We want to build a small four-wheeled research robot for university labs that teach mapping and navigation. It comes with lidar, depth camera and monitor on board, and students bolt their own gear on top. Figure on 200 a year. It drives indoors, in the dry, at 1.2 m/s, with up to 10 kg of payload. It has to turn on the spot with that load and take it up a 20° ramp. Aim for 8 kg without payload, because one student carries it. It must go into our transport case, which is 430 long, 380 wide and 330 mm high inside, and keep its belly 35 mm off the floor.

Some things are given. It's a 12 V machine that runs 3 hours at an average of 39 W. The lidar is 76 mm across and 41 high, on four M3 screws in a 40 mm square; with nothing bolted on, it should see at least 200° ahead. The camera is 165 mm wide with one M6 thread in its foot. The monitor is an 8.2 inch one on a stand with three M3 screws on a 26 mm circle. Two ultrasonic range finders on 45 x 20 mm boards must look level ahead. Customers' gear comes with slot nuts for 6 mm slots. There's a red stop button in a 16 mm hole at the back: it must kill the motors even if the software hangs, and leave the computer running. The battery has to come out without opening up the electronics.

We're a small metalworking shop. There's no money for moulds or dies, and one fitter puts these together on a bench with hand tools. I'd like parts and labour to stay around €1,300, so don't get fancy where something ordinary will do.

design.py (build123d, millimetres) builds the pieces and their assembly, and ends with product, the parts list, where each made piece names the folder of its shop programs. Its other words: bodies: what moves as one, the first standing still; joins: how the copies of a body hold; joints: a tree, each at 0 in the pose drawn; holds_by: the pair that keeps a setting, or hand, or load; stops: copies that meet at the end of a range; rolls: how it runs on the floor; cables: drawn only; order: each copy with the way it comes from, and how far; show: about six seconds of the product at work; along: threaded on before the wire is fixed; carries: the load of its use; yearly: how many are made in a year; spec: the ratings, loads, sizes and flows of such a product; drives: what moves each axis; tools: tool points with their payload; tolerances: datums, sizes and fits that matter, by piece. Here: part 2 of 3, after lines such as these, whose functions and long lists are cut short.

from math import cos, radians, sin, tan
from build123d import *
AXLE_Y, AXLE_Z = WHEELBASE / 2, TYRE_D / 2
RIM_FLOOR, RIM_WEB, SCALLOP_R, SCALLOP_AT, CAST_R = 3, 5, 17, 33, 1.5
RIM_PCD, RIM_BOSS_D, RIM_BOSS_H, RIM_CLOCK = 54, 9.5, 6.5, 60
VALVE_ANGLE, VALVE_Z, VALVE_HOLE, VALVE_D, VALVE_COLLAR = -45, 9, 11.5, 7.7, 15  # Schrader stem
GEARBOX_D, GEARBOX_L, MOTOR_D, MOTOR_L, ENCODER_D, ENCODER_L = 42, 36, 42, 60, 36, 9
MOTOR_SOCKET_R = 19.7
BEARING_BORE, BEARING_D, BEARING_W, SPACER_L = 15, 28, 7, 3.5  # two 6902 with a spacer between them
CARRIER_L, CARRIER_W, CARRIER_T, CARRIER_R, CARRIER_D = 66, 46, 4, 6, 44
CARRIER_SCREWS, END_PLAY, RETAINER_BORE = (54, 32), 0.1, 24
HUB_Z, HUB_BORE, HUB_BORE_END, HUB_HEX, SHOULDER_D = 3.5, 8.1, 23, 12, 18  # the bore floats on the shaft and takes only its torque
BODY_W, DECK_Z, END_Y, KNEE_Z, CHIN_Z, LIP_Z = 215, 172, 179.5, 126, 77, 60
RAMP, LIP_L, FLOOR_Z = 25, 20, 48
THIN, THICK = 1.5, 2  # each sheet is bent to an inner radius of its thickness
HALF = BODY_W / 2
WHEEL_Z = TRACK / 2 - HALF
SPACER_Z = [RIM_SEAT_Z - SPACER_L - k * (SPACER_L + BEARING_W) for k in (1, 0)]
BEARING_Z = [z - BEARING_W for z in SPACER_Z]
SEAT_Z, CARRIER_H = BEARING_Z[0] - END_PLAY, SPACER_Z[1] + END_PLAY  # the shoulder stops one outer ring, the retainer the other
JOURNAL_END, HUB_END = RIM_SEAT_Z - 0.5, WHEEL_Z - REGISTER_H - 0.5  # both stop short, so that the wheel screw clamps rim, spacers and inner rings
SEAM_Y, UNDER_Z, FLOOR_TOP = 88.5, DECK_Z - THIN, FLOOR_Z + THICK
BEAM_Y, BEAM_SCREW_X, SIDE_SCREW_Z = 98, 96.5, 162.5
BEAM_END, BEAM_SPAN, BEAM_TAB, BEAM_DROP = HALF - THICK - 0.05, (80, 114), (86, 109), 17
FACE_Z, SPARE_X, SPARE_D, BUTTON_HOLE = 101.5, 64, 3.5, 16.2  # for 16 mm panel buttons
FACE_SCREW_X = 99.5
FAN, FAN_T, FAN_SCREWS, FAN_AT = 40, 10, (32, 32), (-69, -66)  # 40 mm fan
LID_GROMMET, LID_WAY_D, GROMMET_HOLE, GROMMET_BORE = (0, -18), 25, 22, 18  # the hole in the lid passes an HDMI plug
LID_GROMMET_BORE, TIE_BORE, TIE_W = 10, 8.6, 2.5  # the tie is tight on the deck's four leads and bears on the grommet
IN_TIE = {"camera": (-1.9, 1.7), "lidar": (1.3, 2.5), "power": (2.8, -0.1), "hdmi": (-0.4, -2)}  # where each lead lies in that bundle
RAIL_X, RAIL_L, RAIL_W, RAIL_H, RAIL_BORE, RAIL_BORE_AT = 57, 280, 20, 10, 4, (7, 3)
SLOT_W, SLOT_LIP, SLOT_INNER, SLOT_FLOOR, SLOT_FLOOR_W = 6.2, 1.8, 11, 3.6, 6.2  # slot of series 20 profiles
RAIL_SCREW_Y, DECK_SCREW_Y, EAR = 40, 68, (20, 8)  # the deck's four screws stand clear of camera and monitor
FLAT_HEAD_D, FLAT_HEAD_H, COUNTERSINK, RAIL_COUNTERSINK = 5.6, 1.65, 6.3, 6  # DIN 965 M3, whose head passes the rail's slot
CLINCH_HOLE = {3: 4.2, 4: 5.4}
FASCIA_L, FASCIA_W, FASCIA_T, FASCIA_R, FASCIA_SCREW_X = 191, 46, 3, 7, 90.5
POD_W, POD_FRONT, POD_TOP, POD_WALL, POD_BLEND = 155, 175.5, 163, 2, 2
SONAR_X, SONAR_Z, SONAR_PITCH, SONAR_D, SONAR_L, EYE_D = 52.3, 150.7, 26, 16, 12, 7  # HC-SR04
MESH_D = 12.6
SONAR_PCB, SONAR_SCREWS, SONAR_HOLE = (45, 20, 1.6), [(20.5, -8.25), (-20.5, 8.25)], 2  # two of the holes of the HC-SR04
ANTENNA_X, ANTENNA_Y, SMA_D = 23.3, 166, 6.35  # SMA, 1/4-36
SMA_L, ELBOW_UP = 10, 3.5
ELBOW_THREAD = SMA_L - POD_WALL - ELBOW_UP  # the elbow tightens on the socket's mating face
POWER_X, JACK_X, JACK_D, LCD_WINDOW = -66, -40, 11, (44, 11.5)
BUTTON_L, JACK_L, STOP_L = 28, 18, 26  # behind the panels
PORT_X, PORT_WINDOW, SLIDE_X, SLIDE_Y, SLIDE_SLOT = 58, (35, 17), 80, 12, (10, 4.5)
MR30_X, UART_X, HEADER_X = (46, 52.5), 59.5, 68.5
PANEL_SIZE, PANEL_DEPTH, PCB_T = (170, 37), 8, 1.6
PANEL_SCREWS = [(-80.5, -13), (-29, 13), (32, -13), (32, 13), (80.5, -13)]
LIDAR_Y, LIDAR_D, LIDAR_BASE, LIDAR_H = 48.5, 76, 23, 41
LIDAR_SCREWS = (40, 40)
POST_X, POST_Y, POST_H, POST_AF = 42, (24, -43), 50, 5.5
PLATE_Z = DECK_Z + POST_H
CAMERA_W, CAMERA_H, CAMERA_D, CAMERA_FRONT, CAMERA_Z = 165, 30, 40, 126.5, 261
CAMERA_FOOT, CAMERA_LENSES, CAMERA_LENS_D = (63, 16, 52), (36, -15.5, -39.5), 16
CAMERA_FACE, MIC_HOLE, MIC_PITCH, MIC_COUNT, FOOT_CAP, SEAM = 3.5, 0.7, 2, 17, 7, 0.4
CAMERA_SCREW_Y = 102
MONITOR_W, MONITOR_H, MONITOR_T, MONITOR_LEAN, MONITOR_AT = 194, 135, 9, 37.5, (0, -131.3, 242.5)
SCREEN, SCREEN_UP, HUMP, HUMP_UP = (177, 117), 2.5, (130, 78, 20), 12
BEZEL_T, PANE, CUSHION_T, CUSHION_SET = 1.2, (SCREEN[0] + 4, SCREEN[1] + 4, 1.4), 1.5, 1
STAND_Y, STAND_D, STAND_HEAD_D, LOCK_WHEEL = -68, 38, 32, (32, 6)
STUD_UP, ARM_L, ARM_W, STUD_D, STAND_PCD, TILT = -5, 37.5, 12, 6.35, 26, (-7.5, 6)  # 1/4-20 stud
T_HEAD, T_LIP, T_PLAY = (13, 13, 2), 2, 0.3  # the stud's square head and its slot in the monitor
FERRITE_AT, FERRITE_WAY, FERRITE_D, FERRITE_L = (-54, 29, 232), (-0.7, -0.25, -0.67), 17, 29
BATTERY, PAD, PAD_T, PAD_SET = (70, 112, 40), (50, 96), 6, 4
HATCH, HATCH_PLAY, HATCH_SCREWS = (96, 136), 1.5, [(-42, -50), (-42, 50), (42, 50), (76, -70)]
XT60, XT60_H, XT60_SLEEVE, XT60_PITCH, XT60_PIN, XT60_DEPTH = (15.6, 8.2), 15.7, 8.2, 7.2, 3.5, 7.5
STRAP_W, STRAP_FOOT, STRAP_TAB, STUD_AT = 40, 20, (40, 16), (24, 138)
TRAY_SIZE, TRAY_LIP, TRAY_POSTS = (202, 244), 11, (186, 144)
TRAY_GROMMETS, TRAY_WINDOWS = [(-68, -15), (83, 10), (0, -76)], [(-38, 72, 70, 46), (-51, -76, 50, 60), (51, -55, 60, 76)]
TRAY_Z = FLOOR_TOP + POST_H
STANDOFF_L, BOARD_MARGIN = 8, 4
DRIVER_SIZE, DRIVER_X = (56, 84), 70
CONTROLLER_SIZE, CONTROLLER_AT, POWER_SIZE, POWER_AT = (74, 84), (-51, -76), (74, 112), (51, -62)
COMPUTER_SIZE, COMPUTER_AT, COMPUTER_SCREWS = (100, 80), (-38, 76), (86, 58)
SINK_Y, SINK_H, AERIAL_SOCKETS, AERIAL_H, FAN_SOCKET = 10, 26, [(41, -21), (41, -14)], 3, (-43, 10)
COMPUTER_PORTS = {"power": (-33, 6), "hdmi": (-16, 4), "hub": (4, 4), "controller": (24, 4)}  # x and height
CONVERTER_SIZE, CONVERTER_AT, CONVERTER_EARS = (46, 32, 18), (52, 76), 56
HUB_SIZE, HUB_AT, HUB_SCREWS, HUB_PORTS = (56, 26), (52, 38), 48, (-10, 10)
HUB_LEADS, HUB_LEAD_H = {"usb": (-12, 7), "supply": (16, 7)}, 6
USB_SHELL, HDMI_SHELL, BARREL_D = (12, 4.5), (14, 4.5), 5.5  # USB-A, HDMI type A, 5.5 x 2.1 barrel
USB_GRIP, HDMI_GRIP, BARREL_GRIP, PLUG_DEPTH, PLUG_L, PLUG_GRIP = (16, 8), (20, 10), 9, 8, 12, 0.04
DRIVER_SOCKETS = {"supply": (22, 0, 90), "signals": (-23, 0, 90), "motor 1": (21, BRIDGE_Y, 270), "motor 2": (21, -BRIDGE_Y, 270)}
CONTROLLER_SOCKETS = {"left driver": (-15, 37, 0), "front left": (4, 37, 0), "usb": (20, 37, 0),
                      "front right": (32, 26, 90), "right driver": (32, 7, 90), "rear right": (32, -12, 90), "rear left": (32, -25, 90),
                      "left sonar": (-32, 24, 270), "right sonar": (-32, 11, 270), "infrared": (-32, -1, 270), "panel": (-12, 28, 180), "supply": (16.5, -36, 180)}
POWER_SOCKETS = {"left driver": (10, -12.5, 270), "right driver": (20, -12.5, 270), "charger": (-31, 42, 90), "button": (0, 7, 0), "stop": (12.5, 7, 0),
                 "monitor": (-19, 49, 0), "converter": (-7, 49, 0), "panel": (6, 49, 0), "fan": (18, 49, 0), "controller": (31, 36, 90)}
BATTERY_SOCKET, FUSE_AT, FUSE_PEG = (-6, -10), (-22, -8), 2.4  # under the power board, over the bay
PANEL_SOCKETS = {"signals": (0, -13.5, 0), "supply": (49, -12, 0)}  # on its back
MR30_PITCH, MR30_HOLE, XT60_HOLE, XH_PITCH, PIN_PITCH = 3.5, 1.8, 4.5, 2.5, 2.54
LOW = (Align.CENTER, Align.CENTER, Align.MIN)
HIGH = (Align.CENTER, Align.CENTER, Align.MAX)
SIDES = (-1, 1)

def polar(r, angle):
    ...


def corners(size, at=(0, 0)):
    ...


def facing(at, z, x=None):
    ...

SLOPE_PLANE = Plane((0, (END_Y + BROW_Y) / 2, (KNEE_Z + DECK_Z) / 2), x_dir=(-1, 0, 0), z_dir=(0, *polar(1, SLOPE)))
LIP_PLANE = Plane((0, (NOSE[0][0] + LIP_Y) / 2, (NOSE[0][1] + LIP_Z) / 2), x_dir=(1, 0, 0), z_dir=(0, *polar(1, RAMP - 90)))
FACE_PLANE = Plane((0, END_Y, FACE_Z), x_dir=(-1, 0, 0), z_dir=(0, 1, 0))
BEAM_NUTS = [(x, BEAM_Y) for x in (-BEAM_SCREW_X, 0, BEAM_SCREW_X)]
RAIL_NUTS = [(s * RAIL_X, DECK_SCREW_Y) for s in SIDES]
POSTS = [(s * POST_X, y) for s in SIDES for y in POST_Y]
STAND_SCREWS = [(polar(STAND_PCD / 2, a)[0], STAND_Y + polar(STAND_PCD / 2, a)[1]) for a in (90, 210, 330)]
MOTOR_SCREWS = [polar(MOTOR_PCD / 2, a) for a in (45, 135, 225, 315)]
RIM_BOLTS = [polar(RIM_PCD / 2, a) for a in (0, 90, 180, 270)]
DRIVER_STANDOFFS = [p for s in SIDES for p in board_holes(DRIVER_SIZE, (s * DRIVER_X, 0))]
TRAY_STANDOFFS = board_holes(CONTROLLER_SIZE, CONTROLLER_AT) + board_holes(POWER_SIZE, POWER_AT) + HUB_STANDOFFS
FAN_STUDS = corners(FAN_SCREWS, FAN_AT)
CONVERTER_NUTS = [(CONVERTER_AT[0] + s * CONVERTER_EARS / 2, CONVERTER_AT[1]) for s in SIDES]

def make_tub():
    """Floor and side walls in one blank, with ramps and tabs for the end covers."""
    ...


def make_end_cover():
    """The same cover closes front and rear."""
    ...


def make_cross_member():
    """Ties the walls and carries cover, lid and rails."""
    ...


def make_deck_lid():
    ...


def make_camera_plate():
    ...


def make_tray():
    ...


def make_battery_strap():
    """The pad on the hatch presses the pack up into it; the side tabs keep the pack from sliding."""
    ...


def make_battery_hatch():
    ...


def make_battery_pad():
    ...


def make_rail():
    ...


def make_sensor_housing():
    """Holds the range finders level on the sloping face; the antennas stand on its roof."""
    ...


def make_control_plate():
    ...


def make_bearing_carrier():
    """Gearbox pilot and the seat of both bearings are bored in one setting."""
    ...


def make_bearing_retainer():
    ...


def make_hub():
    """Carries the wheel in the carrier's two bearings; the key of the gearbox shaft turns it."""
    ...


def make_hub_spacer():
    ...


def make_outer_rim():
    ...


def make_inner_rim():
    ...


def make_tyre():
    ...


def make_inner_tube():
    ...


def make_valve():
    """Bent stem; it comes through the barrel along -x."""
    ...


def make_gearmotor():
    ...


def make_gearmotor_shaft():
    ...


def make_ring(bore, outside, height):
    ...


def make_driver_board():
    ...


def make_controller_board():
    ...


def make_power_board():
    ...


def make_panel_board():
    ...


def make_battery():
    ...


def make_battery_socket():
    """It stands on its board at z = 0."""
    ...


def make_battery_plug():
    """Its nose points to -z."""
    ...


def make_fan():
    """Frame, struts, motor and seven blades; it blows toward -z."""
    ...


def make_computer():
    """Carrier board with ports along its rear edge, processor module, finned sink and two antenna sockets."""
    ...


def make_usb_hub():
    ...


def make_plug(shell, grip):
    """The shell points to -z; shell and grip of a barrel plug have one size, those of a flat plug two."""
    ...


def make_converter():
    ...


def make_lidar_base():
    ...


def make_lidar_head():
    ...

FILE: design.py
def make_depth_camera():
    """Bar, neck and foot; the origin is under the foot, in the plane of the front."""
    front = Plane((0, 0, CAMERA_Z - PLATE_Z - THICK), x_dir=(1, 0, 0), z_dir=(0, -1, 0))
    foot_w, foot_h, foot_l = CAMERA_FOOT
    with BuildPart() as camera:
        with BuildSketch(front):
            SlotOverall(CAMERA_W, CAMERA_H)
        extrude(amount=CAMERA_D)
        fillet(camera.edges().group_by(Axis.Y)[-1], 1.2)
        with BuildSketch(front, front.offset(CAMERA_D - 0.6)):
            SlotOverall(CAMERA_W - 6, CAMERA_H - 6)
        extrude(amount=0.6, mode=Mode.SUBTRACT)
        with BuildSketch(front.offset(CAMERA_FACE)):  # seam of the front cover
            SlotOverall(CAMERA_W + 1, CAMERA_H + 1)
            SlotOverall(CAMERA_W - 2 * SEAM, CAMERA_H - 2 * SEAM, mode=Mode.SUBTRACT)
        extrude(amount=SEAM, mode=Mode.SUBTRACT)
        for s in SIDES:  # perforated strip along each end
            with BuildSketch(Plane((s * CAMERA_W / 2, -(CAMERA_FACE + CAMERA_D) / 2, front.origin.Z), x_dir=(0, 1, 0), z_dir=(s, 0, 0))):
                with GridLocations(MIC_PITCH, MIC_PITCH, MIC_COUNT, 2):
                    Circle(MIC_HOLE / 2)
                with GridLocations(MIC_PITCH, 0, MIC_COUNT - 1, 1):
                    Circle(MIC_HOLE / 2)
            extrude(amount=-1, mode=Mode.SUBTRACT)
        with BuildSketch(front):
            with Locations(*[(x, 0) for x in CAMERA_LENSES]):
                Circle(CAMERA_LENS_D / 2)
            with Locations((22.7, 5), (22.7, -5)):
                Circle(2.3)
            with GridLocations(123, 0, 2, 1):
                Circle(1)
        extrude(amount=3, mode=Mode.SUBTRACT)
        with BuildSketch(Plane((0, -0.5, foot_h / 2), x_dir=(1, 0, 0), z_dir=(0, -1, 0))):
            SlotOverall(foot_w, foot_h)
        extrude(amount=foot_l)
        fillet([e for e in camera.edges() if abs(e.center().Y + 0.5) < 0.01 and e.center().Z < foot_h + 1], 1.5)
        with BuildSketch(Plane((0, -0.5, foot_h / 2), x_dir=(1, 0, 0), z_dir=(0, -1, 0))):
            SlotOverall(foot_w - 5, foot_h - 5)
        extrude(amount=0.5, mode=Mode.SUBTRACT)
        with BuildSketch(Plane((0, FOOT_CAP - foot_l, foot_h / 2), x_dir=(1, 0, 0), z_dir=(0, -1, 0))):  # seam of the rear cap
            SlotOverall(foot_w + 1, foot_h + 1)
            SlotOverall(foot_w - 2 * SEAM, foot_h - 2 * SEAM, mode=Mode.SUBTRACT)
        extrude(amount=SEAM, mode=Mode.SUBTRACT)
        with Locations(*[(s * (foot_w / 2 + 0.5), -foot_l / 2 - 0.5, foot_h / 2 + 3) for s in SIDES]):
            Box(6, foot_l - 12, 1.2, mode=Mode.SUBTRACT)  # joint of the folding clip
        with Locations((0, -11, foot_h - 1)):
            Box(28, 14, front.origin.Z - CAMERA_H / 2 - foot_h + 2, align=LOW)
        with Locations((0, -9, foot_h + 2.8)):
            Cylinder(4, 42, rotation=(0, 90, 0))
        with Locations((0, CAMERA_SCREW_Y - CAMERA_FRONT)):
            Cylinder(3, 9, align=LOW, mode=Mode.SUBTRACT)  # M6
    return camera.part


def make_camera_lens():
    with BuildPart() as lens:
        Cylinder(CAMERA_LENS_D / 2, 1, align=LOW)
        Cone(5.5, 4.5, 1.6, align=LOW)
        Cylinder(2.5, 2, align=LOW)
    return lens.part


MONITOR_BACK = -MONITOR_T - HUMP[2]
MONITOR_PORTS, PORT_Z = {"hdmi": 21, "power": 38}, -MONITOR_T - HUMP[2] / 2


def make_monitor():
    """z points out of the screen."""
    top, bottom = HUMP_UP + HUMP[1] / 2, HUMP_UP - HUMP[1] / 2
    with BuildPart() as monitor:
        Box(MONITOR_W, MONITOR_H, MONITOR_T, align=HIGH)
        fillet(monitor.edges(), 0.8)
        with Locations((0, SCREEN_UP)):
            Box(*SCREEN, BEZEL_T, align=HIGH, mode=Mode.SUBTRACT)
            with Locations((0, 0, -BEZEL_T)):
                Box(PANE[0] + 3, PANE[1] + 3, PANE[2] + CUSHION_SET, align=HIGH, mode=Mode.SUBTRACT)
        with BuildSketch(Plane.XY.offset(-MONITOR_T)):  # seam of the back cover
            Rectangle(MONITOR_W - 3, MONITOR_H - 3)
            Rectangle(MONITOR_W - 3 - 2 * SEAM, MONITOR_H - 3 - 2 * SEAM, mode=Mode.SUBTRACT)
        extrude(amount=SEAM, mode=Mode.SUBTRACT)
        with BuildSketch(Plane.XY.offset(-MONITOR_T)):
            with Locations((0, HUMP_UP)):
                RectangleRounded(*HUMP[:2], 1.5)
        extrude(amount=-HUMP[2])
        chamfer(monitor.edges().group_by(Axis.Z)[0], 0.6)
        with Locations(*[facing((x, top, PORT_Z + 3), (0, 1, 0)) for x in (-15.4, -7.7, 0, 7.7, 15.4, 25.5, 33.5)]):
            Cylinder(2.2, 1.8, align=LOW)  # five keys, remote eye and lamp
        with Locations(*[(s * HUMP[0] / 2, HUMP_UP, PORT_Z) for s in SIDES]):
            with GridLocations(0, 4.5, 1, 13):
                Box(3, 2, 10, mode=Mode.SUBTRACT)
        with Locations(*[facing((s * MONITOR_W / 2, k * 52, -MONITOR_T / 2), (s, 0, 0)) for s in SIDES for k in SIDES]):
            Hole(1, 1.5)
        with Locations((0, 0, MONITOR_BACK)):
            with Locations((-37.5, 31), (37.5, 31)):
                Cylinder(1.5, 3, align=LOW, mode=Mode.SUBTRACT)
            slot, ending = (Align.CENTER, Align.MAX, Align.MIN), STUD_UP + T_HEAD[1] / 2
            with Locations((0, ending)):  # the head of the stud slides in from below and cannot turn
                Box(STUD_D + T_PLAY, ending - bottom, T_LIP, align=slot, mode=Mode.SUBTRACT)
                with Locations((0, 0, T_LIP)):
                    Box(T_HEAD[0] + T_PLAY, ending - bottom, T_HEAD[2] + T_PLAY, align=slot, mode=Mode.SUBTRACT)
        with BuildSketch(Plane((0, bottom, PORT_Z), x_dir=(1, 0, 0), z_dir=(0, -1, 0))):
            with Locations((MONITOR_PORTS["hdmi"], 0)):
                Rectangle(*HDMI_SHELL)
            with Locations((MONITOR_PORTS["power"], 0)):
                Circle(BARREL_D / 2)
        extrude(amount=-PLUG_DEPTH, mode=Mode.SUBTRACT)
    return monitor.part


def make_block(length, width, height):
    with BuildPart() as block:
        Box(length, width, height, align=LOW)
    return block.part


MONITOR = Pos(MONITOR_AT) * Rot(X=90 - MONITOR_LEAN)
ARM = MONITOR * Pos(0, STUD_UP, MONITOR_BACK - ARM_L)
PIVOT = ARM.position


def make_stand():
    """Pedestal with a fork; the floor of the fork stops the arm both ways."""
    y, z = PIVOT.Y - STAND_Y, PIVOT.Z - DECK_Z
    with BuildPart() as stand:
        with BuildSketch():
            Circle(STAND_D / 2)
        with BuildSketch(Plane((0, y, z))):
            Circle(STAND_HEAD_D / 2)
        loft()
        with Locations((0, y, z)):
            Sphere(STAND_HEAD_D / 2 - 0.3)
        low, high = MONITOR_LEAN - TILT[1], MONITOR_LEAN - TILT[0]
        ridge = Vector(polar(ARM_W / 2 / cos(radians((high - low) / 2)), -90 - (low + high) / 2))
        rear, ahead = ridge + Vector(polar(40, 180 - low)), ridge + Vector(polar(40, -high))
        with BuildSketch(Plane((0, y, z), x_dir=(0, 1, 0), z_dir=(1, 0, 0))):
            Polygon(rear, ridge, ahead, (ahead.X, 30), (rear.X, 30), align=None)
        extrude(amount=ARM_W / 2, both=True, mode=Mode.SUBTRACT)
        with Locations(facing((0, y, z), (1, 0, 0))):
            with Locations((0, 0, STAND_HEAD_D / 2 - 3)):
                Cylinder(5, 8, align=LOW)
                with Locations((0, 0, 7)):
                    Cylinder(9, 9, align=LOW)
                    with PolarLocations(8.5, 6):
                        Cylinder(3, 9, align=LOW)
            with Locations((0, 0, 2 - STAND_HEAD_D / 2)):
                Cylinder(4.5, 5)
            Cylinder(2.5, ARM_W + 2)
        with Locations(*[(x, y - STAND_Y) for x, y in STAND_SCREWS]):
            Cylinder(1.5, 11, align=LOW, mode=Mode.SUBTRACT)
    return stand.part


def make_stand_arm():
    with BuildPart() as arm:
        with BuildSketch(Plane.YZ):
            with Locations((0, 3)):
                SlotOverall(34, ARM_W, rotation=90)
            Circle(2.55, mode=Mode.SUBTRACT)
        extrude(amount=ARM_W / 2, both=True)
        with Locations((0, 0, 18)):
            Cylinder(ARM_W / 2 - 0.5, ARM_L - LOCK_WHEEL[1] - 20, align=LOW)
            Cylinder(STUD_D / 2, ARM_L - 18 + T_LIP, align=LOW)
        with Locations((0, 0, ARM_L + T_LIP)):
            Box(*T_HEAD, align=LOW)
    return arm.part


def make_lock_wheel():
    with BuildPart() as wheel:
        Cylinder(LOCK_WHEEL[0] / 2, LOCK_WHEEL[1], align=HIGH)
        with PolarLocations(LOCK_WHEEL[0] / 2, 30):
            Box(1.2, 1.2, LOCK_WHEEL[1], rotation=(0, 0, 45), align=HIGH, mode=Mode.SUBTRACT)
        Hole(STUD_D / 2)
    return wheel.part


def make_ferrite():
    with BuildPart() as ferrite:
        Cylinder(FERRITE_D / 2, FERRITE_L)
        fillet(ferrite.edges().filter_by(GeomType.CIRCLE), 2)
        with Locations(*[(0, 0, z) for z in (-3.6, -1.2, 1.2, 3.6)]):
            Torus(FERRITE_D / 2, 0.5, mode=Mode.SUBTRACT)
        with PolarLocations(FERRITE_D / 2, 4, 45):  # marks of the pins that hold the core in the mould
            with Locations((0, 0, -8), (0, 0, 8)):
                Cylinder(0.8, 2, rotation=(0, 90, 0), mode=Mode.SUBTRACT)
        with Locations(*[(0, 0, s * FERRITE_L / 2) for s in SIDES]):
            Box(FERRITE_D, 3, 3, mode=Mode.SUBTRACT)
        Hole(2)
    return ferrite.part


def make_range_finder():
    """z points forward; the origin is on the front of its board."""
    with BuildPart() as module:
        Box(*SONAR_PCB, align=HIGH)
        with Locations(*SONAR_SCREWS):
            Hole(SONAR_HOLE / 2)
        with GridLocations(SONAR_PITCH, 0, 2, 1):
            Cylinder(SONAR_D / 2, SONAR_L, align=LOW)
            with Locations((0, 0, SONAR_L)):
                Cylinder(MESH_D / 2, 3, align=HIGH, mode=Mode.SUBTRACT)
        with Locations((0, -5, -SONAR_PCB[2])):
            Box(10, 4.5, 6, align=HIGH)  # socket
    return module.part


def make_transducer_mesh():
    with BuildPart() as mesh:
        Cylinder(MESH_D / 2, 1, align=LOW)
        Cone(3.5, 1, 2, align=LOW)
    return mesh.part


def make_infrared_eye():
    with BuildPart() as eye:
        Cylinder(EYE_D / 2, SONAR_L, align=HIGH)
        Cone(2.4, 1.6, 0.6, align=LOW)
        with Locations((0, 0, -SONAR_L)):
            Box(11, 11, 1.6, align=HIGH)
    return eye.part


def make_sma_socket():
    """The flange bears under the roof at z = 0."""
    with BuildPart() as socket:
        with BuildSketch():
            RegularPolygon(4, 6, major_radius=False)
        extrude(amount=-2)
        Cylinder(SMA_D / 2, SMA_L, align=LOW)
        Cylinder(1.8, 6, align=HIGH)
    return socket.part


def make_hexagon(flats, height, bore):
    """A plain nut or spacer."""
    with BuildPart() as nut:
        with BuildSketch():
            RegularPolygon(flats / 2, 6, major_radius=False)
            Circle(bore / 2, mode=Mode.SUBTRACT)
        extrude(amount=height)
    return nut.part


ELBOW_Z = 14.5


def make_antenna_elbow():
    with BuildPart() as elbow:
        Cylinder(3.8, 10, align=LOW)
        with BuildSketch(Plane.XY.offset(3)):
            RegularPolygon(4, 6, major_radius=False)
        extrude(amount=6)
        Cylinder(2.8, ELBOW_Z, align=LOW)
        with Locations((0, 0, ELBOW_Z)):
            Box(7, 7, 7)
        Cylinder(SMA_D / 2, ELBOW_THREAD, align=LOW, mode=Mode.SUBTRACT)
    return elbow.part


def make_antenna_stub():
    with BuildPart() as stub:
        Cylinder(3.7, 22, align=LOW)
        fillet(stub.edges().sort_by(Axis.Z)[-1], 2.2)
        with Locations((0, 0, 13), (0, 0, 15.5)):
            Torus(3.7, 0.3, mode=Mode.SUBTRACT)
    return stub.part


def make_power_button():
    with BuildPart() as button:
        Cone(9, 7.8, 1.8, align=LOW)
        with Locations((0, 0, 1.8)):
            Cylinder(6.3, 0.8, align=HIGH, mode=Mode.SUBTRACT)
            Cylinder(5.4, 0.8, align=HIGH)
        Cylinder(8, 14, align=HIGH)
        Cylinder(7, BUTTON_L, align=HIGH)
    return button.part


def make_charging_socket():
    with BuildPart() as jack:
        Cylinder(6.8, 2, align=LOW)
        chamfer(jack.edges().sort_by(Axis.Z)[-1], 0.5)
        Cylinder(JACK_D / 2, 9, align=HIGH)
        Cylinder(4.5, JACK_L, align=HIGH)
        with Locations((0, 0, 2)):
            Hole(2.9, 10)
            with Locations((0, 0, -1.5)):
                Cylinder(1.05, 9, align=HIGH)
    return jack.part


STOP_NECK = 5.5


def make_stop_switch():
    with BuildPart() as switch:
        Cylinder(9, 3, align=LOW)
        Cylinder(6, STOP_NECK, align=LOW)
        Cylinder(8, 12, align=HIGH)
        Cylinder(7.2, STOP_L, align=HIGH)
    return switch.part


def make_stop_mushroom():
    """Skirt, waist and domed cap."""
    with BuildPart() as head:
        with BuildSketch(Plane.XZ) as section:
            with BuildLine():
                Polyline((0, 11.5), (0, 0), (10, 0), (10, 4.5), (9, 5), (9, 6), (10.5, 6.5), (10.5, 10))
                TangentArc((0, 11.5), (10.5, 10), tangent=(1, 0))
            make_face()
            fillet(section.vertices().sort_by_distance((10.5, 10, 0))[0], 1.8)
        revolve(axis=Axis.Z)
    return head.part


def make_grommet(hole, outside, bore, blind=False, split=False):
    """The sheet lies from z = 0 to -THIN; the lip behind it snaps through."""
    with BuildPart() as grommet:
        with BuildSketch(Plane.XZ) as section:
            Polygon((bore / 2, 3), (bore / 2, -THIN - 2.5), (hole / 2, -THIN - 2.5), (hole / 2 + 0.8, -THIN), (hole / 2, -THIN), (hole / 2, 0), (outside / 2, 0), (outside / 2, 3), align=None)
            fillet(section.vertices().group_by(Axis.Y)[-1], 1.4)
        revolve(axis=Axis.Z)
        if blind:
            with Locations((0, 0, -THIN)):
                Cylinder(bore / 2 + 0.3, 1, align=HIGH)
        if split:  # it opens to go round leads whose plugs are moulded on
            Box(outside, 0.3, 10, align=(Align.MIN, Align.CENTER, Align.CENTER), mode=Mode.SUBTRACT)
    return grommet.part


def make_cable_tie():
    """Drawn round the deck's cables under the grommet, which its head cannot pass."""
    with BuildPart() as tie:
        Cylinder(TIE_BORE / 2 + 1.1, TIE_W, align=HIGH)
        with Locations((TIE_BORE / 2 + 2.5, 0)):
            Box(4.5, 4.6, TIE_W + 1, align=HIGH)
        Hole(TIE_BORE / 2)
    return tie.part


def make_lcd():
    with BuildPart() as lcd:
        Box(LCD_WINDOW[0] + 5, LCD_WINDOW[1] + 6, PANEL_DEPTH - 0.4, align=LOW)
    return lcd.part


def make_mr30():
    with BuildPart() as socket:
        with BuildSketch():
            SlotOverall(12.6, 5.2, rotation=90)
        extrude(amount=9)
        with Locations(*[(0, y, 9) for y in (-MR30_PITCH, 0, MR30_PITCH)]):
            Hole(0.9, 6)
    return socket.part


def make_serial_socket():
    with BuildPart() as socket:
        Box(5.8, 9.9, 7, align=LOW)
        with Locations((0, 0, 2)):
            Box(4.2, 8.3, 5, align=LOW, mode=Mode.SUBTRACT)
        with GridLocations(0, XH_PITCH, 1, 3):
            Box(0.64, 0.64, 6, align=LOW)
    return socket.part


def make_pin_header():
    with BuildPart() as header:
        Box(3 * PIN_PITCH, 3 * PIN_PITCH, 2.5, align=LOW)
        with GridLocations(PIN_PITCH, PIN_PITCH, 3, 3):
            Box(0.64, 0.64, 8.5, align=LOW)
    return header.part


def make_slide_switch():
    with BuildPart() as switch:
        Box(8.6, 4, 5, align=LOW)
        with Locations((-1, 0)):
            Box(2.5, 2.5, PANEL_DEPTH + FASCIA_T - 0.5, align=LOW)
    return switch.part


# ================================================================ Fasteners
def make_screw(d, length, head_d, head_h, cross=False):
    """Button, pan or truss head with a hexagon socket or a cross recess."""
    rim = head_h * (0.4 if head_h > 0.7 * d else 0.15)
    with BuildPart() as screw:
        with BuildSketch(Plane.XZ):
            with BuildLine():
                Polyline((0.2 * head_d, head_h), (0, head_h), (0, -length), (0.38 * d, -length), (d / 2, 0.12 * d - length), (d / 2, 0), (head_d / 2, 0), (head_d / 2, rim))
                RadiusArc((head_d / 2, rim), (0.2 * head_d, head_h), -0.6 * head_d)
            make_face()
        revolve(axis=Axis.Z)
        with BuildSketch(Plane.XY.offset(head_h)):
            if cross:
                Rectangle(1.05 * d, 0.22 * d)
                Rectangle(0.22 * d, 1.05 * d)
            else:
                RegularPolygon(0.31 * d, 6, major_radius=False)
        extrude(amount=-0.65 * head_h, mode=Mode.SUBTRACT)
    return screw.part


def make_countersunk_screw(length):
    """M3 with a cross recess; the origin is in the top of its head."""
    with BuildPart() as screw:
        with BuildSketch(Plane.XZ):
            Polygon((0, 0), (0, -length), (1.15, -length), (1.5, 0.35 - length), (1.5, -FLAT_HEAD_H), (FLAT_HEAD_D / 2, FLAT_HEAD_D / 2 - 1.5 - FLAT_HEAD_H), (FLAT_HEAD_D / 2, 0), align=None)
        revolve(axis=Axis.Z)
        with BuildSketch():
            Rectangle(3, 0.7)
            Rectangle(0.7, 3)
        extrude(amount=-1.2, mode=Mode.SUBTRACT)
    return screw.part


def make_clinch_nut(d, outside, height):
    with BuildPart() as nut:
        Cylinder(outside / 2, height, align=LOW)
        Cylinder(CLINCH_HOLE[d] / 2, 0.9, align=HIGH)
        Hole(d / 2)
    return nut.part


def make_stud(length):
    with BuildPart() as stud:
        Cylinder(1.5, length, align=LOW)
        chamfer(stud.edges().sort_by(Axis.Z)[-1], 0.35)
    return stud.part


def make_lock_nut():
    with BuildPart() as nut:
        add(make_hexagon(5.5, 2.4, 3))
        add(make_ring(3, 5.2, 4))
    return nut.part


def make_insert():
    with BuildPart() as insert:
        Cylinder(2, 4, align=HIGH)
        Hole(1.5)
    return insert.part


# ================================================================ Places
FLIP = Rot(X=180)
ENDS = [Location(), Rot(Z=180)]  # front, rear
WHEELS = {"front left": (-1, 1), "front right": (1, 1), "rear left": (-1, -1), "rear right": (1, -1)}
DRIVES = [facing((sx * HALF, sy * AXLE_Y, AXLE_Z), (sx, 0, 0), (0, sx, 0)) for sx, sy in WHEELS.values()]
MOTORS = [drive * Rot(Z=0 if sx * sy < 0 else 180) for drive, (sx, sy) in zip(DRIVES, WHEELS.values())]  # sockets toward the battery
RIMS = [drive * Pos(Z=WHEEL_Z) * Rot(Z=RIM_CLOCK) for drive in DRIVES]
SLOPES = [end * SLOPE_PLANE.location for end in ENDS]
FACES = [end * FACE_PLANE.location for end in ENDS]
FASCIA = SLOPES[1]
PANEL = FASCIA * Pos(Z=-PANEL_DEPTH - PCB_T)
ON_PANEL = FASCIA * Pos(Z=-PANEL_DEPTH)
SONARS = [facing((s * SONAR_X, POD_FRONT - SONAR_L, SONAR_Z), (0, 1, 0), (-1, 0, 0)) for s in SIDES]
ANTENNAS = [Pos(s * ANTENNA_X, ANTENNA_Y, POD_TOP) * Rot(Z=90 - 90 * s) for s in SIDES]
DRIVERS = [Pos(s * DRIVER_X, 0, FLOOR_Z + STANDOFF_L) * Rot(Z=90 + 90 * s) for s in SIDES]
SHELF_Z = TRAY_Z + STANDOFF_L
CONTROLLER, POWER, COMPUTER, USB_HUB = (Pos(*at, SHELF_Z) for at in (CONTROLLER_AT, POWER_AT, COMPUTER_AT, HUB_AT))
XT60_PLACE = POWER * Pos(*BATTERY_SOCKET) * FLIP
CAMERA = Pos(0, CAMERA_FRONT, PLATE_Z + THICK)
REARWARD = Rot(X=90)
COMPUTER_PLUGS = {port: COMPUTER * Pos(x, -COMPUTER_SIZE[1] / 2 - 1, PCB_T + z) * REARWARD for port, (x, z) in COMPUTER_PORTS.items()}
HUB_PLUGS = [USB_HUB * Pos(x, -HUB_SIZE[1] / 2 - 1, PCB_T + 3.5) * REARWARD for x in HUB_PORTS]
MONITOR_PLUGS = {port: MONITOR * Pos(x, HUMP_UP - HUMP[1] / 2, PORT_Z) * REARWARD for port, x in MONITOR_PORTS.items()}

if __name__ == "__main__":
    cover, beam, rail = make_end_cover(), make_cross_member(), make_rail()
    carrier, retainer, hub, outer_rim, inner_rim = make_bearing_carrier(), make_bearing_retainer(), make_hub(), make_outer_rim(), make_inner_rim()
    tyre, tube, valve, gearmotor, shaft = make_tyre(), make_inner_tube(), make_valve(), make_gearmotor(), make_gearmotor_shaft()
    inner_ring, outer_ring, spacer = make_ring(BEARING_BORE, 19.2, BEARING_W), make_ring(19.7, BEARING_D, BEARING_W), make_hub_spacer()
    driver, post, lens, mesh, finder = make_driver_board(), make_hexagon(POST_AF, POST_H, 3), make_camera_lens(), make_transducer_mesh(), make_range_finder()
    sma, sma_nut, elbow, stub = make_sma_socket(), make_hexagon(8, 2, SMA_D), make_antenna_elbow(), make_antenna_stub()
    mr30, slide, button_nut, grommet = make_mr30(), make_slide_switch(), make_hexagon(19, 3, 16), make_grommet(GROMMET_HOLE, 27, GROMMET_BORE)
    usb_plug, hdmi_plug, barrel_plug, fan = make_plug(USB_SHELL, USB_GRIP), make_plug(HDMI_SHELL, HDMI_GRIP), make_plug((BARREL_D,), (BARREL_GRIP,)), make_fan()
    m3x6, m3x10, m4x8, m4x10, m4x30 = make_screw(3, 6, 5.7, 1.65), make_screw(3, 10, 5.7, 1.65), make_screw(4, 8, 7.6, 2.2), make_screw(4, 10, 7.6, 2.2), make_screw(4, 30, 7.6, 2.2)
    m25x6, tapper = make_screw(2.5, 6, 5, 2.1, True), make_screw(1.7, 6, 3.2, 1.4, True)
    cover_screw, wheel_screw, rim_bolt = make_screw(4, 8, 9.4, 2.5, True), make_screw(4, 12, 9.4, 2.5, True), make_screw(5, 12, 11.8, 3.1, True)
    flat_m3x8, flat_m3x10, nut3, nut4 = make_countersunk_screw(8), make_countersunk_screw(10), make_clinch_nut(3, 6.3, 1.5), make_clinch_nut(4, 7.9, 2)
    standoff3, standoff25, stud, fan_stud, lock_nut, insert = make_ring(3, 4.2, STANDOFF_L), make_ring(2.5, 4.2, STANDOFF_L), make_stud(10), make_stud(18), make_lock_nut(), make_insert()
    assembly = Compound(children=[
        Location() * make_tub(),  # Tub-1
        *[end * cover for end in ENDS],  # End cover
        *[end * beam for end in ENDS],  # Cross member
        Location() * make_deck_lid(),  # Deck lid-1
        *[Pos(s * RAIL_X, 0, DECK_Z) * Rot(Z=90) * rail for s in SIDES],  # Rail
        Pos(Z=PLATE_Z) * make_camera_plate(),  # Camera plate-1
        Pos(Z=TRAY_Z) * make_tray(),  # Tray-1
        Pos(Z=FLOOR_TOP) * make_battery_strap(),  # Battery strap-1
        Pos(Z=FLOOR_Z - THICK) * make_battery_hatch(),  # Battery hatch-1
        Pos(Z=FLOOR_Z) * make_battery_pad(),  # Battery pad-1
        Location() * make_sensor_housing(),  # Sensor housing-1
        FASCIA * make_control_plate(),  # Control plate-1
        *[drive * carrier for drive in DRIVES],  # Bearing carrier
        *[drive * Pos(Z=CARRIER_H) * retainer for drive in DRIVES],  # Bearing retainer
        *[drive * hub for drive in DRIVES],  # Hub
        *[drive * Pos(Z=z) * spacer for drive in DRIVES for z in SPACER_Z],  # Hub spacer
        *[place * outer_rim for place in RIMS],  # Outer rim
        *[place * FLIP * inner_rim for place in RIMS],  # Inner rim
        *[place * tyre for place in RIMS],  # Tyre
        *[place * tube for place in RIMS],  # Inner tube
        *[place * Rot(Z=VALVE_ANGLE) * valve for place in RIMS],  # Valve
        *[place * gearmotor for place in MOTORS],  # Gearmotor
        *[drive * shaft for drive in DRIVES],  # Gearmotor shaft
        *[drive * Pos(Z=z) * inner_ring for drive in DRIVES for z in BEARING_Z],  # Bearing inner ring
        *[drive * Pos(Z=z) * outer_ring for drive in DRIVES for z in BEARING_Z],  # Bearing outer ring
        *[place * driver for place in DRIVERS],  # Driver board
        CONTROLLER * make_controller_board(),  # Controller board-1
        POWER * make_power_board(),  # Power board-1
        PANEL * make_panel_board(),  # Panel board-1
        Pos(Z=FLOOR_Z + PAD_SET) * make_battery(),  # Battery-1
        XT60_PLACE * make_battery_socket(),  # Battery socket-1
        XT60_PLACE * Pos(Z=XT60_H) * make_battery_plug(),  # Battery plug-1
        COMPUTER * make_computer(),  # Computer-1
        COMPUTER * Pos(0, SINK_Y, PCB_T + SINK_H) * fan,  # Computer fan-1
        Pos(*FAN_AT, FLOOR_TOP) * fan,  # Exhaust fan-1
        USB_HUB * make_usb_hub(),  # USB hub-1
        Pos(*CONVERTER_AT, TRAY_Z + THIN) * make_converter(),  # Converter-1
        *[place * usb_plug for place in (COMPUTER_PLUGS["hub"], COMPUTER_PLUGS["controller"], *HUB_PLUGS)],  # USB plug
        *[plugs["hdmi"] * hdmi_plug for plugs in (COMPUTER_PLUGS, MONITOR_PLUGS)],  # HDMI plug
        *[plugs["power"] * barrel_plug for plugs in (COMPUTER_PLUGS, MONITOR_PLUGS)],  # Barrel plug
        Pos(0, LIDAR_Y, DECK_Z) * make_lidar_base(),  # Lidar base-1
        Pos(0, LIDAR_Y, DECK_Z) * make_lidar_head(),  # Lidar head-1
        CAMERA * make_depth_camera(),  # Depth camera-1
        *[facing((x, CAMERA_FRONT - 3, CAMERA_Z), (0, 1, 0)) * lens for x in CAMERA_LENSES],  # Camera lens
        facing(FERRITE_AT, FERRITE_WAY) * make_ferrite(),  # Ferrite-1
        MONITOR * make_monitor(),  # Monitor-1
        MONITOR * Pos(0, SCREEN_UP, -BEZEL_T - PANE[2]) * make_block(*PANE),  # Monitor screen-1
        MONITOR * Pos(0, SCREEN_UP, -BEZEL_T - PANE[2] - CUSHION_SET) * make_block(*PANE[:2], CUSHION_T),  # Screen cushion-1
        Pos(0, STAND_Y, DECK_Z) * make_stand(),  # Monitor stand-1
        ARM * make_stand_arm(),  # Stand arm-1
        ARM * Pos(Z=ARM_L) * make_lock_wheel(),  # Lock wheel-1
        *[place * finder for place in SONARS],  # Range finder
        *[place * Pos(s * SONAR_PITCH / 2, 0, SONAR_L - 3) * mesh for place in SONARS for s in SIDES],  # Transducer mesh
        facing((0, POD_FRONT, SONAR_Z), (0, 1, 0), (1, 0, 0)) * make_infrared_eye(),  # Infrared receiver-1
        *[place * Pos(Z=-POD_WALL) * sma for place in ANTENNAS],  # Antenna socket
        *[place * sma_nut for place in ANTENNAS],  # Antenna nut
        *[place * Pos(Z=ELBOW_UP) * elbow for place in ANTENNAS],  # Antenna elbow
        *[place * Pos(3.5, 0, ELBOW_UP + ELBOW_Z) * Rot(Y=90) * stub for place in ANTENNAS],  # Antenna
        FASCIA * Pos(POWER_X, 0, FASCIA_T) * make_power_button(),  # Power button-1
        FASCIA * Pos(JACK_X, 0, FASCIA_T) * make_charging_socket(),  # Charging socket-1
        FASCIA * Pos(JACK_X, 0, -2) * make_hexagon(14, 2, JACK_D),  # Socket nut-1
        FACES[1] * make_stop_switch(),  # Emergency stop switch-1
        FACES[1] * Pos(Z=STOP_NECK) * make_stop_mushroom(),  # Emergency stop button-1
        *[place * button_nut for place in (FASCIA * Pos(POWER_X, 0, -3), FACES[1] * Pos(Z=-THIN - 3))],  # Button nut
        ON_PANEL * make_lcd(),  # LCD-1
        *[ON_PANEL * Pos(x, 0) * mr30 for x in MR30_X],  # Power outlet
        ON_PANEL * Pos(UART_X, 0) * make_serial_socket(),  # Serial socket-1
        ON_PANEL * Pos(HEADER_X, 0) * make_pin_header(),  # Pin header-1
        *[ON_PANEL * Pos(s * SLIDE_X, SLIDE_Y) * slide for s in SIDES],  # Slide switch
        FACES[0] * make_grommet(BUTTON_HOLE, 22, 13.5, blind=True),  # Blind grommet-1
        *[Pos(*p, TRAY_Z + THIN) * grommet for p in TRAY_GROMMETS],  # Grommet
        Pos(*LID_GROMMET, DECK_Z) * make_grommet(LID_WAY_D, 30, LID_GROMMET_BORE, split=True),  # Split grommet-1
        Pos(*LID_GROMMET, UNDER_Z - 2.5) * make_cable_tie(),  # Cable tie-1
        *[Pos(*at) * post for at in [(*p, FLOOR_TOP) for p in corners(TRAY_POSTS)] + [(*p, DECK_Z) for p in POSTS]],  # Post
        *[drive * Pos(*p, -THICK) * FLIP * nut4 for drive in DRIVES for p in corners(CARRIER_SCREWS)],  # Wall nut
        *[place * Pos(s * FACE_SCREW_X, 0, -THIN - THICK) * FLIP * nut4 for place in FACES for s in SIDES],  # Tab nut
        *[end * LIP_PLANE.location * Pos(Z=-THIN - THICK) * FLIP * nut4 for end in ENDS],  # Ramp nut
        *[end * Pos(*p, UNDER_Z - THICK) * FLIP * nut4 for end in ENDS for p in BEAM_NUTS],  # Beam nut
        *[end * facing((s * (BEAM_END - THICK), BEAM_Y, SIDE_SCREW_Z), (-s, 0, 0)) * nut4 for end in ENDS for s in SIDES],  # Beam end nut
        *[end * Pos(*p, UNDER_Z - THICK) * FLIP * nut3 for end in ENDS for p in RAIL_NUTS],  # Rail nut
        *[Pos(*p, UNDER_Z) * FLIP * nut3 for p in corners((2 * RAIL_X, 2 * RAIL_SCREW_Y))],  # Lid nut
        *[place * Pos(s * FASCIA_SCREW_X, 0, -THIN) * FLIP * nut3 for place in SLOPES for s in SIDES],  # Fascia nut
        *[Pos(*p, TRAY_Z) * FLIP * nut3 for p in CONVERTER_NUTS],  # Tray nut

        *[Pos(*p, FLOOR_TOP) * nut3 for p in HATCH_SCREWS],  # Hatch nut
        *[Pos(*p, FLOOR_Z) * standoff3 for p in DRIVER_STANDOFFS],  # Floor standoff
        *[Pos(*p, TRAY_Z) * standoff3 for p in TRAY_STANDOFFS],  # Tray standoff
        *[Pos(*p, TRAY_Z) * standoff25 for p in corners(COMPUTER_SCREWS, COMPUTER_AT)],  # Computer standoff
        *[Pos(*p, FLOOR_Z) * stud for p in corners(STUD_AT)],  # Stud
        *[Pos(*p, FLOOR_Z) * fan_stud for p in FAN_STUDS],  # Fan stud
        *[Pos(*p, FLOOR_TOP + t) * lock_nut for points, t in ((corners(STUD_AT), THIN), (FAN_STUDS, FAN_T)) for p in points],  # Lock nut
        *[ON_PANEL * Pos(*p) * FLIP * insert for p in PANEL_SCREWS],  # Insert
        *[drive * Pos(*p, CARRIER_H + THICK) * m4x30 for drive in DRIVES for p in MOTOR_SCREWS],  # Motor screw
        *[drive * Pos(*p, CARRIER_T) * m4x10 for drive in DRIVES for p in corners(CARRIER_SCREWS)],  # Carrier screw
        *[place * Pos(*p, RIM_WEB) * rim_bolt for place in RIMS for p in RIM_BOLTS],  # Rim bolt
        *[place * Pos(Z=RIM_WEB) * wheel_screw for place in RIMS],  # Wheel screw
        *[end * facing((s * HALF, BEAM_Y, SIDE_SCREW_Z), (s, 0, 0)) * m4x8 for end in ENDS for s in SIDES],  # Side screw
        *[end * place * cover_screw for end in ENDS for place in (*[Pos(*p, DECK_Z) for p in BEAM_NUTS], *[FACES[0] * Pos(s * FACE_SCREW_X, 0) for s in SIDES], LIP_PLANE.location)],  # Cover screw
        *[place * Pos(s * FASCIA_SCREW_X, 0, FASCIA_T) * flat_m3x8 for place in SLOPES for s in SIDES],  # Fascia screw
        *[Pos(*p, DECK_Z + SLOT_FLOOR + (COUNTERSINK - RAIL_COUNTERSINK) / 2) * flat_m3x10 for y in (RAIL_SCREW_Y, DECK_SCREW_Y) for p in corners((2 * RAIL_X, 2 * y))],  # Rail screw
        *[Pos(*p, z) * turn * m3x10 for points, z, turn in ((corners(TRAY_POSTS), FLOOR_Z, FLIP), (corners(TRAY_POSTS), TRAY_Z + THIN, Rot()), (POSTS, UNDER_Z, FLIP)) for p in points],  # Post screw
        *[Pos(*p, PLATE_Z + THICK) * flat_m3x10 for p in POSTS],  # Plate screw
        *[Pos(*p, UNDER_Z) * FLIP * m3x6 for p in corners(LIDAR_SCREWS, (0, LIDAR_Y))],  # Deck screw
        *[Pos(*p, UNDER_Z) * FLIP * m3x10 for p in STAND_SCREWS],  # Stand screw
        *[Pos(*p, FLOOR_Z - THICK) * FLIP * m3x6 for p in HATCH_SCREWS],  # Hatch screw
        *[Pos(*p, z + PCB_T) * m3x6 for points, z in ((DRIVER_STANDOFFS, FLOOR_Z + STANDOFF_L), (TRAY_STANDOFFS, SHELF_Z)) for p in points],  # Board screw
        *[PANEL * Pos(*p) * FLIP * m3x6 for p in PANEL_SCREWS],  # Panel screw
        *[Pos(*p, TRAY_Z + THIN + 2) * m3x6 for p in CONVERTER_NUTS],  # Converter screw
        *[Pos(*p, SHELF_Z + PCB_T) * m25x6 for p in corners(COMPUTER_SCREWS, COMPUTER_AT)],  # Computer screw
        *[place * Pos(*p, -SONAR_PCB[2]) * FLIP * tapper for place in SONARS for p in SONAR_SCREWS],  # Sensor screw
        Pos(0, CAMERA_SCREW_Y, PLATE_Z) * FLIP * make_screw(6, 10, 10.5, 3.3),  # Camera screw-1
    ])


# ================================================================ Product
def copies(name, *numbers):
    return [f"{name}-{n}" for n in numbers]


def run(name, first, last):
    return copies(name, *range(first, last + 1))


def share(name, each, unit):
    """The copies that go to one of several like units, counted from 1."""
    return run(name, each * (unit - 1) + 1, each * unit)


def thread(male, d, pitch, start, end, at=(0, 0)):
    return {"male": male, "d": d, "pitch": pitch, "from": [*at, start], "to": [*at, end]}


def made(folder, material, finish, **more):
    return {"folder": folder, "material": material, "finish": finish, **more}


def bought(name, finish, material=None, grams=None, *threads):
    return {"bought": name, "finish": finish, **({"material": material, "grams": grams} if material else {}), **({"threads": list(threads)} if threads else {})}


def put(names, way, travel, **more):
    return {"put": [names] if isinstance(names, str) else names, "from": list(way), "travel": travel, **more}


def group(name, *steps):
    return {"group": name, "steps": list(steps)}


def outward(place, sign=1):
    return Plane(place).z_dir * sign


SHEET, BLACK, ORANGE, DARK_STEEL, STEEL = "aluminium 5052-H32", "#1c1c1e paint", "#f5821e paint", "blackened steel", "zinc steel"
PLASTIC, RIM_ORANGE = "#1e1e20 plastic", "#f25a1a paint"
GEARMOTOR = "brushed DC gear motor, 755 size, 12 V 4.4 A, 42 mm planetary 34:1, 148 rpm 1.8 N m, keyed shaft, with suppression capacitors and magnetic encoder"
WHEEL, LIDAR = "pneumatic wheel 6 x 2 with tube and bent valve, on a bolted aluminium rim with 12 mm hexagon", "lidar scanner 360 deg 12 m, 5 V 2.5 W, brushless motor with encoder"
DEPTH_CAMERA, LCD_MONITOR = "depth camera 165 mm, USB 5 V 2.4 W", "monitor 8.2 inch HDMI 12 V 5 W"
STAND, FINDER = "monitor stand with friction torque hinge, clamp knob, square-headed 1/4-20 stud and knurled lock wheel", "ultrasonic range finder HC-SR04 5 V"
WHIP, STOP = "stub antenna 2.4 GHz with SMA elbow", "emergency stop switch 16 mm, latching mushroom, normally closed, 24 V 3 A"
LINUX_BOARD, FLAT_SCREW = "four-core Linux computer module on carrier, with heat sink and 40 mm fan, Wi-Fi and Bluetooth, 5 V 10 W", "countersunk screw DIN 965 M3x{}, cross recess"
UP, DOWN = (0, 0, 1), (0, 0, -1)

pieces = {
    "Tub": made("tub", SHEET, BLACK),
    "End cover": made("end_cover", SHEET, ORANGE),
    "Cross member": made("cross_member", SHEET, "aluminium"),
    "Deck lid": made("deck_lid", SHEET, BLACK),
    "Rail": made("rail", "aluminium 6063-T6", "aluminium"),
    "Camera plate": made("camera_plate", SHEET, BLACK),
    "Tray": made("tray", SHEET, "aluminium"),
    "Battery strap": made("battery_strap", SHEET, "aluminium"),
    "Battery hatch": made("battery_hatch", SHEET, BLACK),
    "Battery pad": made("battery_pad", "foam", "black foam"),
    "Sensor housing": made("sensor_housing", "PA12", "#28282a plastic"),
    "Control plate": made("control_plate", "PA12", "#28282a plastic"),
    "Bearing carrier": made("bearing_carrier", "aluminium 6061-T6", "aluminium"),
    "Bearing retainer": made("bearing_retainer", SHEET, "aluminium"),
    "Hub": made("hub", "stainless steel 303", "stainless steel", threads=[thread(False, 4, 0.7, HUB_END, HUB_BORE_END)]),
    "Hub spacer": made("hub_spacer", "stainless steel 303", "stainless steel"),
    "Driver board": made("driver_board", "FR4", "green plastic"),
    "Controller board": made("controller_board", "FR4", "green plastic"),
    "Power board": made("power_board", "FR4", "green plastic"),
    "Panel board": made("panel_board", "FR4", "black plastic"),
    "Outer rim": bought(WHEEL, RIM_ORANGE, "aluminium", 87),
    "Inner rim": bought(WHEEL, RIM_ORANGE, "aluminium", 85, *[thread(False, 5, 0.8, 0, RIM_BOSS_H, p) for p in RIM_BOLTS]),
    "Rim bolt": bought(WHEEL, DARK_STEEL, "steel", 3.2, thread(True, 5, 0.8, 0, -12)),
    "Tyre": bought(WHEEL, "black rubber", "rubber NR", 210),
    "Inner tube": bought(WHEEL, "black rubber", "rubber", 45),
    "Valve": bought(WHEEL, "brass", "brass", 9),
    "Gearmotor": bought(GEARMOTOR, STEEL, "steel", 505, *[thread(False, 4, 0.7, 0, -8, p) for p in MOTOR_SCREWS]),
    "Gearmotor shaft": bought(GEARMOTOR, "steel", "steel", 15),
    "Bearing inner ring": bought("BEARING 6902", "steel"),  # sealed on both sides
    "Bearing outer ring": bought("BEARING 6902", "steel"),
    "Battery": bought("lithium-ion battery pack 3S4P 12 V 14 Ah, of 18650 cells 3.5 Ah 10 A, with 40 A protection board, thermistor and 14 AWG lead", "#2a62c0 plastic", "PVC", 700),
    "Battery socket": bought("XT60 board socket, 30 A, 60 A peak", "#e8b020 plastic", "PA6", 3.5),
    "Battery plug": bought("XT60 plug, 30 A, 60 A peak, on its lead", "#e8b020 plastic", "PA6", 3.5),
    "Computer": bought(LINUX_BOARD, "#30343a paint", "aluminium", 140),
    "Computer fan": bought(LINUX_BOARD, PLASTIC, "PBT-GF30", 14),
    "Exhaust fan": bought("fan 40 x 40 x 10, 12 V 1.2 W, 14 m3/h", PLASTIC, "PBT-GF30", 14),
    "USB hub": bought("USB 2.0 hub module with its own 5 V 2 A inlet and a lead", "#1f5fa8 plastic", "FR4", 12),
    "Converter": bought("step-down converter 12 V to 5 V 5 A, potted, with leads", "aluminium", "aluminium", 45),
    "USB plug": bought("USB-A plug, moulded on its lead", PLASTIC, "PVC", 4),
    "HDMI plug": bought("HDMI plug, moulded on its lead", PLASTIC, "PVC", 5),
    "Barrel plug": bought("barrel plug 5.5 x 2.1, 5 A, moulded on its lead", PLASTIC, "PVC", 3),
    "Lidar base": bought(LIDAR, PLASTIC, "ABS", 115, *[thread(False, 3, 0.5, 0, 6, p) for p in corners(LIDAR_SCREWS)]),
    "Lidar head": bought(LIDAR, PLASTIC, "ABS", 75),
    "Depth camera": bought(DEPTH_CAMERA, "#242426 plastic", "ABS", 294, thread(False, 6, 1, 0, 9, (0, CAMERA_SCREW_Y - CAMERA_FRONT))),
    "Camera lens": bought(DEPTH_CAMERA, "#4a5054 plastic", "glass", 2),
    "Ferrite": bought("ferrite sleeve, moulded on the camera cable", PLASTIC, "PVC", 14),
    "Monitor": bought(LCD_MONITOR, "#2c2c2e paint", "ABS", 300),
    "Monitor screen": bought(LCD_MONITOR, "#0c0c0e plastic", "glass", 70),
    "Screen cushion": bought(LCD_MONITOR, "black foam", "foam", 2),
    "Monitor stand": bought(STAND, PLASTIC, "PA6-GF30", 42, *[thread(False, 3, 0.5, 0, 10, (x, y - STAND_Y)) for x, y in STAND_SCREWS]),
    "Stand arm": bought(STAND, DARK_STEEL, "zinc", 26, thread(True, STUD_D, 1.27, ARM_L - LOCK_WHEEL[1] - 2, ARM_L + T_LIP)),
    "Lock wheel": bought(STAND, PLASTIC, "ABS", 6, thread(False, STUD_D, 1.27, 0, -LOCK_WHEEL[1])),
    "Range finder": bought(FINDER, "aluminium", "FR4", 8),
    "Transducer mesh": bought(FINDER, "#2e2e30 paint", "steel", 0.3),
    "Infrared receiver": bought("infrared receiver module 38 kHz 3.3 V", "#101012 plastic", "PC", 1),
    "Antenna socket": bought("SMA bulkhead socket with pigtail", "gold", "brass", 3, thread(True, SMA_D, 0.706, 0, SMA_L)),
    "Antenna nut": bought("SMA bulkhead nut 1/4-36", "gold", "brass", 0.4, thread(False, SMA_D, 0.706, 0, 2)),
    "Antenna elbow": bought(WHIP, "gold", "brass", 4, thread(False, SMA_D, 0.706, 0, ELBOW_THREAD)),
    "Antenna": bought(WHIP, PLASTIC, "ABS", 1),
    "Power button": bought("latching push-button switch 16 mm with ring lamp, 24 V 3 A", "stainless steel", "stainless steel 304", 16, thread(True, 16, 1, 0, -14)),
    "Charging socket": bought("panel barrel socket 5.5 x 2.1, 12.6 V 3 A", "nickel", "brass", 7, thread(True, JACK_D, 1, 0, -9)),
    "Socket nut": bought("panel nut M11 x 1", "nickel", "brass", 1.3, thread(False, JACK_D, 1, 0, 2)),
    "Emergency stop switch": bought(STOP, "stainless steel", "stainless steel 304", 17, thread(True, 16, 1, 0, -12)),
    "Emergency stop button": bought(STOP, "#c8202e paint", "aluminium", 7),
    "Button nut": bought("panel nut M16 x 1", "nickel", "brass", 2.8, thread(False, 16, 1, 0, 3)),
    "LCD": bought("character LCD 16 x 2, I2C, 3.3 V", "#7f9474 plastic", "glass", 8),
    "Power outlet": bought("MR30 socket, three poles, 15 A", "#e8b020 plastic", "PA6", 1.5),
    "Serial socket": bought("JST XH socket, three poles", "white plastic", "PA6", 0.4),
    "Pin header": bought("pin header 3 x 3, 2.54 pitch", "black plastic", "PA6", 0.6),
    "Slide switch": bought("slide switch SS12D00, 0.3 A", "#38383a plastic", "PA6", 0.4),
    "Blind grommet": bought("blind grommet for a 16 mm hole", "black rubber", "rubber EPDM", 1.5),
    "Grommet": bought("cable grommet for a 22 mm hole", "black rubber", "rubber EPDM", 2.2),
    "Split grommet": bought("split cable grommet for a 25 mm hole, 10 mm bore", "black rubber", "rubber EPDM", 4),
    "Cable tie": bought("cable tie 2.5 x 100", "black plastic", "PA6", 0.3),
    "Post": bought("hexagon spacer M3 x 50, tapped at both ends", "nickel", "brass", 9, thread(False, 3, 0.5, 0, 10), thread(False, 3, 0.5, POST_H, POST_H - 10)),
    **{name: bought("CLINCH M4", STEEL) for name in ("Wall nut", "Tab nut", "Ramp nut", "Beam nut", "Beam end nut")},
    **{name: bought("CLINCH M3", STEEL) for name in ("Rail nut", "Lid nut", "Fascia nut", "Tray nut", "Hatch nut")},
    **{name: bought("STANDOFF M3x8", STEEL) for name in ("Floor standoff", "Tray standoff")},
    **{name: bought("ISO7380 M3x6", DARK_STEEL) for name in ("Deck screw", "Board screw", "Panel screw", "Converter screw", "Hatch screw")},
    "Computer standoff": bought("STANDOFF M2.5x8", STEEL),
    "Stud": bought("STUD M3x10", STEEL),
    "Fan stud": bought("STUD M3x18", STEEL),
    "Lock nut": bought("ISO10511 M3", STEEL),
    "Insert": bought("INSERT M3x4", "brass"),
    # Motor, carrier, side, rail, post, plate and stand screws go in with medium thread lock, which their names leave out
    "Motor screw": bought("ISO7380 M4x30", DARK_STEEL),
    "Carrier screw": bought("ISO7380 M4x10", DARK_STEEL),
    "Wheel screw": bought("truss head screw JIS B 1111 M4x12, thread lock", DARK_STEEL, "steel", 1.9, thread(True, 4, 0.7, 0, -12)),
    "Cover screw": bought("truss head screw JIS B 1111 M4x8", DARK_STEEL, "steel", 1.5, thread(True, 4, 0.7, 0, -8)),
    "Side screw": bought("ISO7380 M4x8", DARK_STEEL),
    "Fascia screw": bought(FLAT_SCREW.format(8), DARK_STEEL, "steel", 0.5, thread(True, 3, 0.5, -FLAT_HEAD_H, -8)),
    **{name: bought(FLAT_SCREW.format(10), DARK_STEEL, "steel", 0.6, thread(True, 3, 0.5, -FLAT_HEAD_H, -10)) for name in ("Rail screw", "Plate screw")},
    **{name: bought("ISO7380 M3x10", DARK_STEEL) for name in ("Post screw", "Stand screw")},
    "Computer screw": bought("ISO7045 M2.5x6", STEEL),
    "Sensor screw": bought("TAPPING 1.7x6", STEEL),
    "Camera screw": bought("ISO7380 M6x10", DARK_STEEL),
}

# ---- Cables
# Each lead that ends on a board of the maker's has the keyed plug of that socket
BEND = 3.3  # bend radius in cable diameters


def lead(d, colour, *points, moving=0, ease=0):
    """A cable along a polyline with round corners; its first points may ride on the monitor."""
    p = [Vector(q) for q in points]
    ways = [(b - a).normalized() for a, b in zip(p, p[1:])]
    through = [(p[0], ways[0])]
    for corner, before, after in zip(p[1:], ways, ways[1:]):
        reach = max(BEND * d * tan(radians(before.get_angle(after)) / 2), ease)
        through += [(corner - before * reach, before), (corner + after * reach, after)]
    through.append((p[-1], ways[-1]))
    return {"d": d, "finish": f"{colour} rubber", "through": [["monitor" if k < moving else "frame", at, way] for k, (at, way) in enumerate(through)]}


def pair(d, across, *points):
    """A red and a black wire side by side; at the start they lie apart along across."""
    p, side, offsets = [Vector(q) for q in points], Vector(across) * 0.55 * d, []
    ways = [(b - a).normalized() for a, b in zip(p, p[1:])]
    for before, after in zip(ways[:1] + ways, ways + ways[-1:]):
        mitre = before + after
        offsets.append(side - before * (side.dot(mitre) / before.dot(mitre)))
        side = offsets[-1] - after * offsets[-1].dot(after)
    return [lead(d, colour, *[q + offset * s for q, offset in zip(p, offsets)]) for s, colour in zip(SIDES, ("red", "black"))]


def point(place, x=0, y=0, z=0):
    return (place * Pos(x, y, z)).position


def rise(at, z):
    """Straight up or down from a point to this height."""
    return [Vector(at), Vector(*tuple(at)[:2], z)]


def fall(at, z):
    return rise(at, z)[::-1]


def into(plug, length):
    return [point(plug, z=PLUG_L + length), point(plug, z=PLUG_L)]


def sockets(board, table, z=PCB_T):
    return {name: point(board, x, y, z) for name, (x, y, _) in table.items()}


AT_POWER, AT_CONTROLLER, AT_PANEL = sockets(POWER, POWER_SOCKETS), sockets(CONTROLLER, CONTROLLER_SOCKETS), sockets(PANEL, PANEL_SOCKETS, 0)
AT_HUB = {name: point(USB_HUB, *at, PCB_T + HUB_LEAD_H) for name, at in HUB_LEADS.items()}
INWARD, ACROSS, AHEAD, ASTERN = outward(FASCIA, -1), (1, 0, 0), (0, 1, 0), (0, -1, 0)
MIDDLE_WAY, LID_WAY, UNDER_TRAY = Vector(TRAY_GROMMETS[2]), Vector(LID_GROMMET), TRAY_Z - 14


def side_cables(s, feed_over, signals_over, front_over, rear_z):
    """Supply and signals of one driver board, and the leads of its motors and encoders. Each "over" is a height above the tray, with points to pass there."""
    side = "left" if s < 0 else "right"
    driver, way = sockets(DRIVERS[s > 0], DRIVER_SOCKETS), Vector(*TRAY_GROMMETS[s > 0], UNDER_TRAY)

    def over(start, end, z, *passing):
        return [*rise(start, z), *[(x, y, z) for x, y in passing], *fall(end, z)]

    found = pair(2.4, AHEAD, *rise(driver["supply"], 76), *over(way + (-3.5 * s, -3.5), AT_POWER[f"{side} driver"], *feed_over))
    found.append(lead(3.5, "grey", *rise(driver["signals"], 72), *over(way + (5 * s, 0), AT_CONTROLLER[f"{side} driver"], *signals_over)))
    for sy in SIDES:
        socket = Vector(s * (HALF - GEARBOX_L - MOTOR_L - ENCODER_L / 2), sy * (AXLE_Y - MOTOR_SOCKET_R), AXLE_Z)
        motor, encoder, bridge = socket - (0, 0, 4), socket + (0, 0, 4), driver["motor 1" if s * sy < 0 else "motor 2"]
        along = motor - (0, 8 * sy, 0)  # beside the motor, clear of the pack and its bay
        found += pair(2, UP, motor, along, (82 * s, along.Y, along.Z), (82 * s, 38 * sy, along.Z), *fall(bridge, along.Z))
        if sy > 0:
            route = [encoder - (0, 15, 0), (way.X - s, 68, UNDER_TRAY), *over(way + (-s, 5.5), AT_CONTROLLER[f"front {side}"], *front_over)]
        else:
            route = over(Vector(encoder.X - 3 * s, MIDDLE_WAY.Y + 2 * s, encoder.Z), AT_CONTROLLER[f"rear {side}"], rear_z)
        found.append(lead(3, "grey", encoder, *route))
    return found


def tied(name, z):
    """A point of one of the deck's leads on its way through grommet and tie."""
    return LID_WAY + (*IN_TIE[name], z)


def monitor_cable(port, d, depth, *inside):
    """From the back of its angled plug along the deck and down through the lid."""
    start = point(MONITOR, MONITOR_PORTS[port], HUMP_UP - HUMP[1] / 2 - PLUG_L / 2, PORT_Z - depth)
    return lead(d, "black", start, start + outward(MONITOR, -33), (start.X, -58, DECK_Z + 9), tied(port, DECK_Z + 17), *inside, moving=1)


FERRITE = facing(FERRITE_AT, FERRITE_WAY)
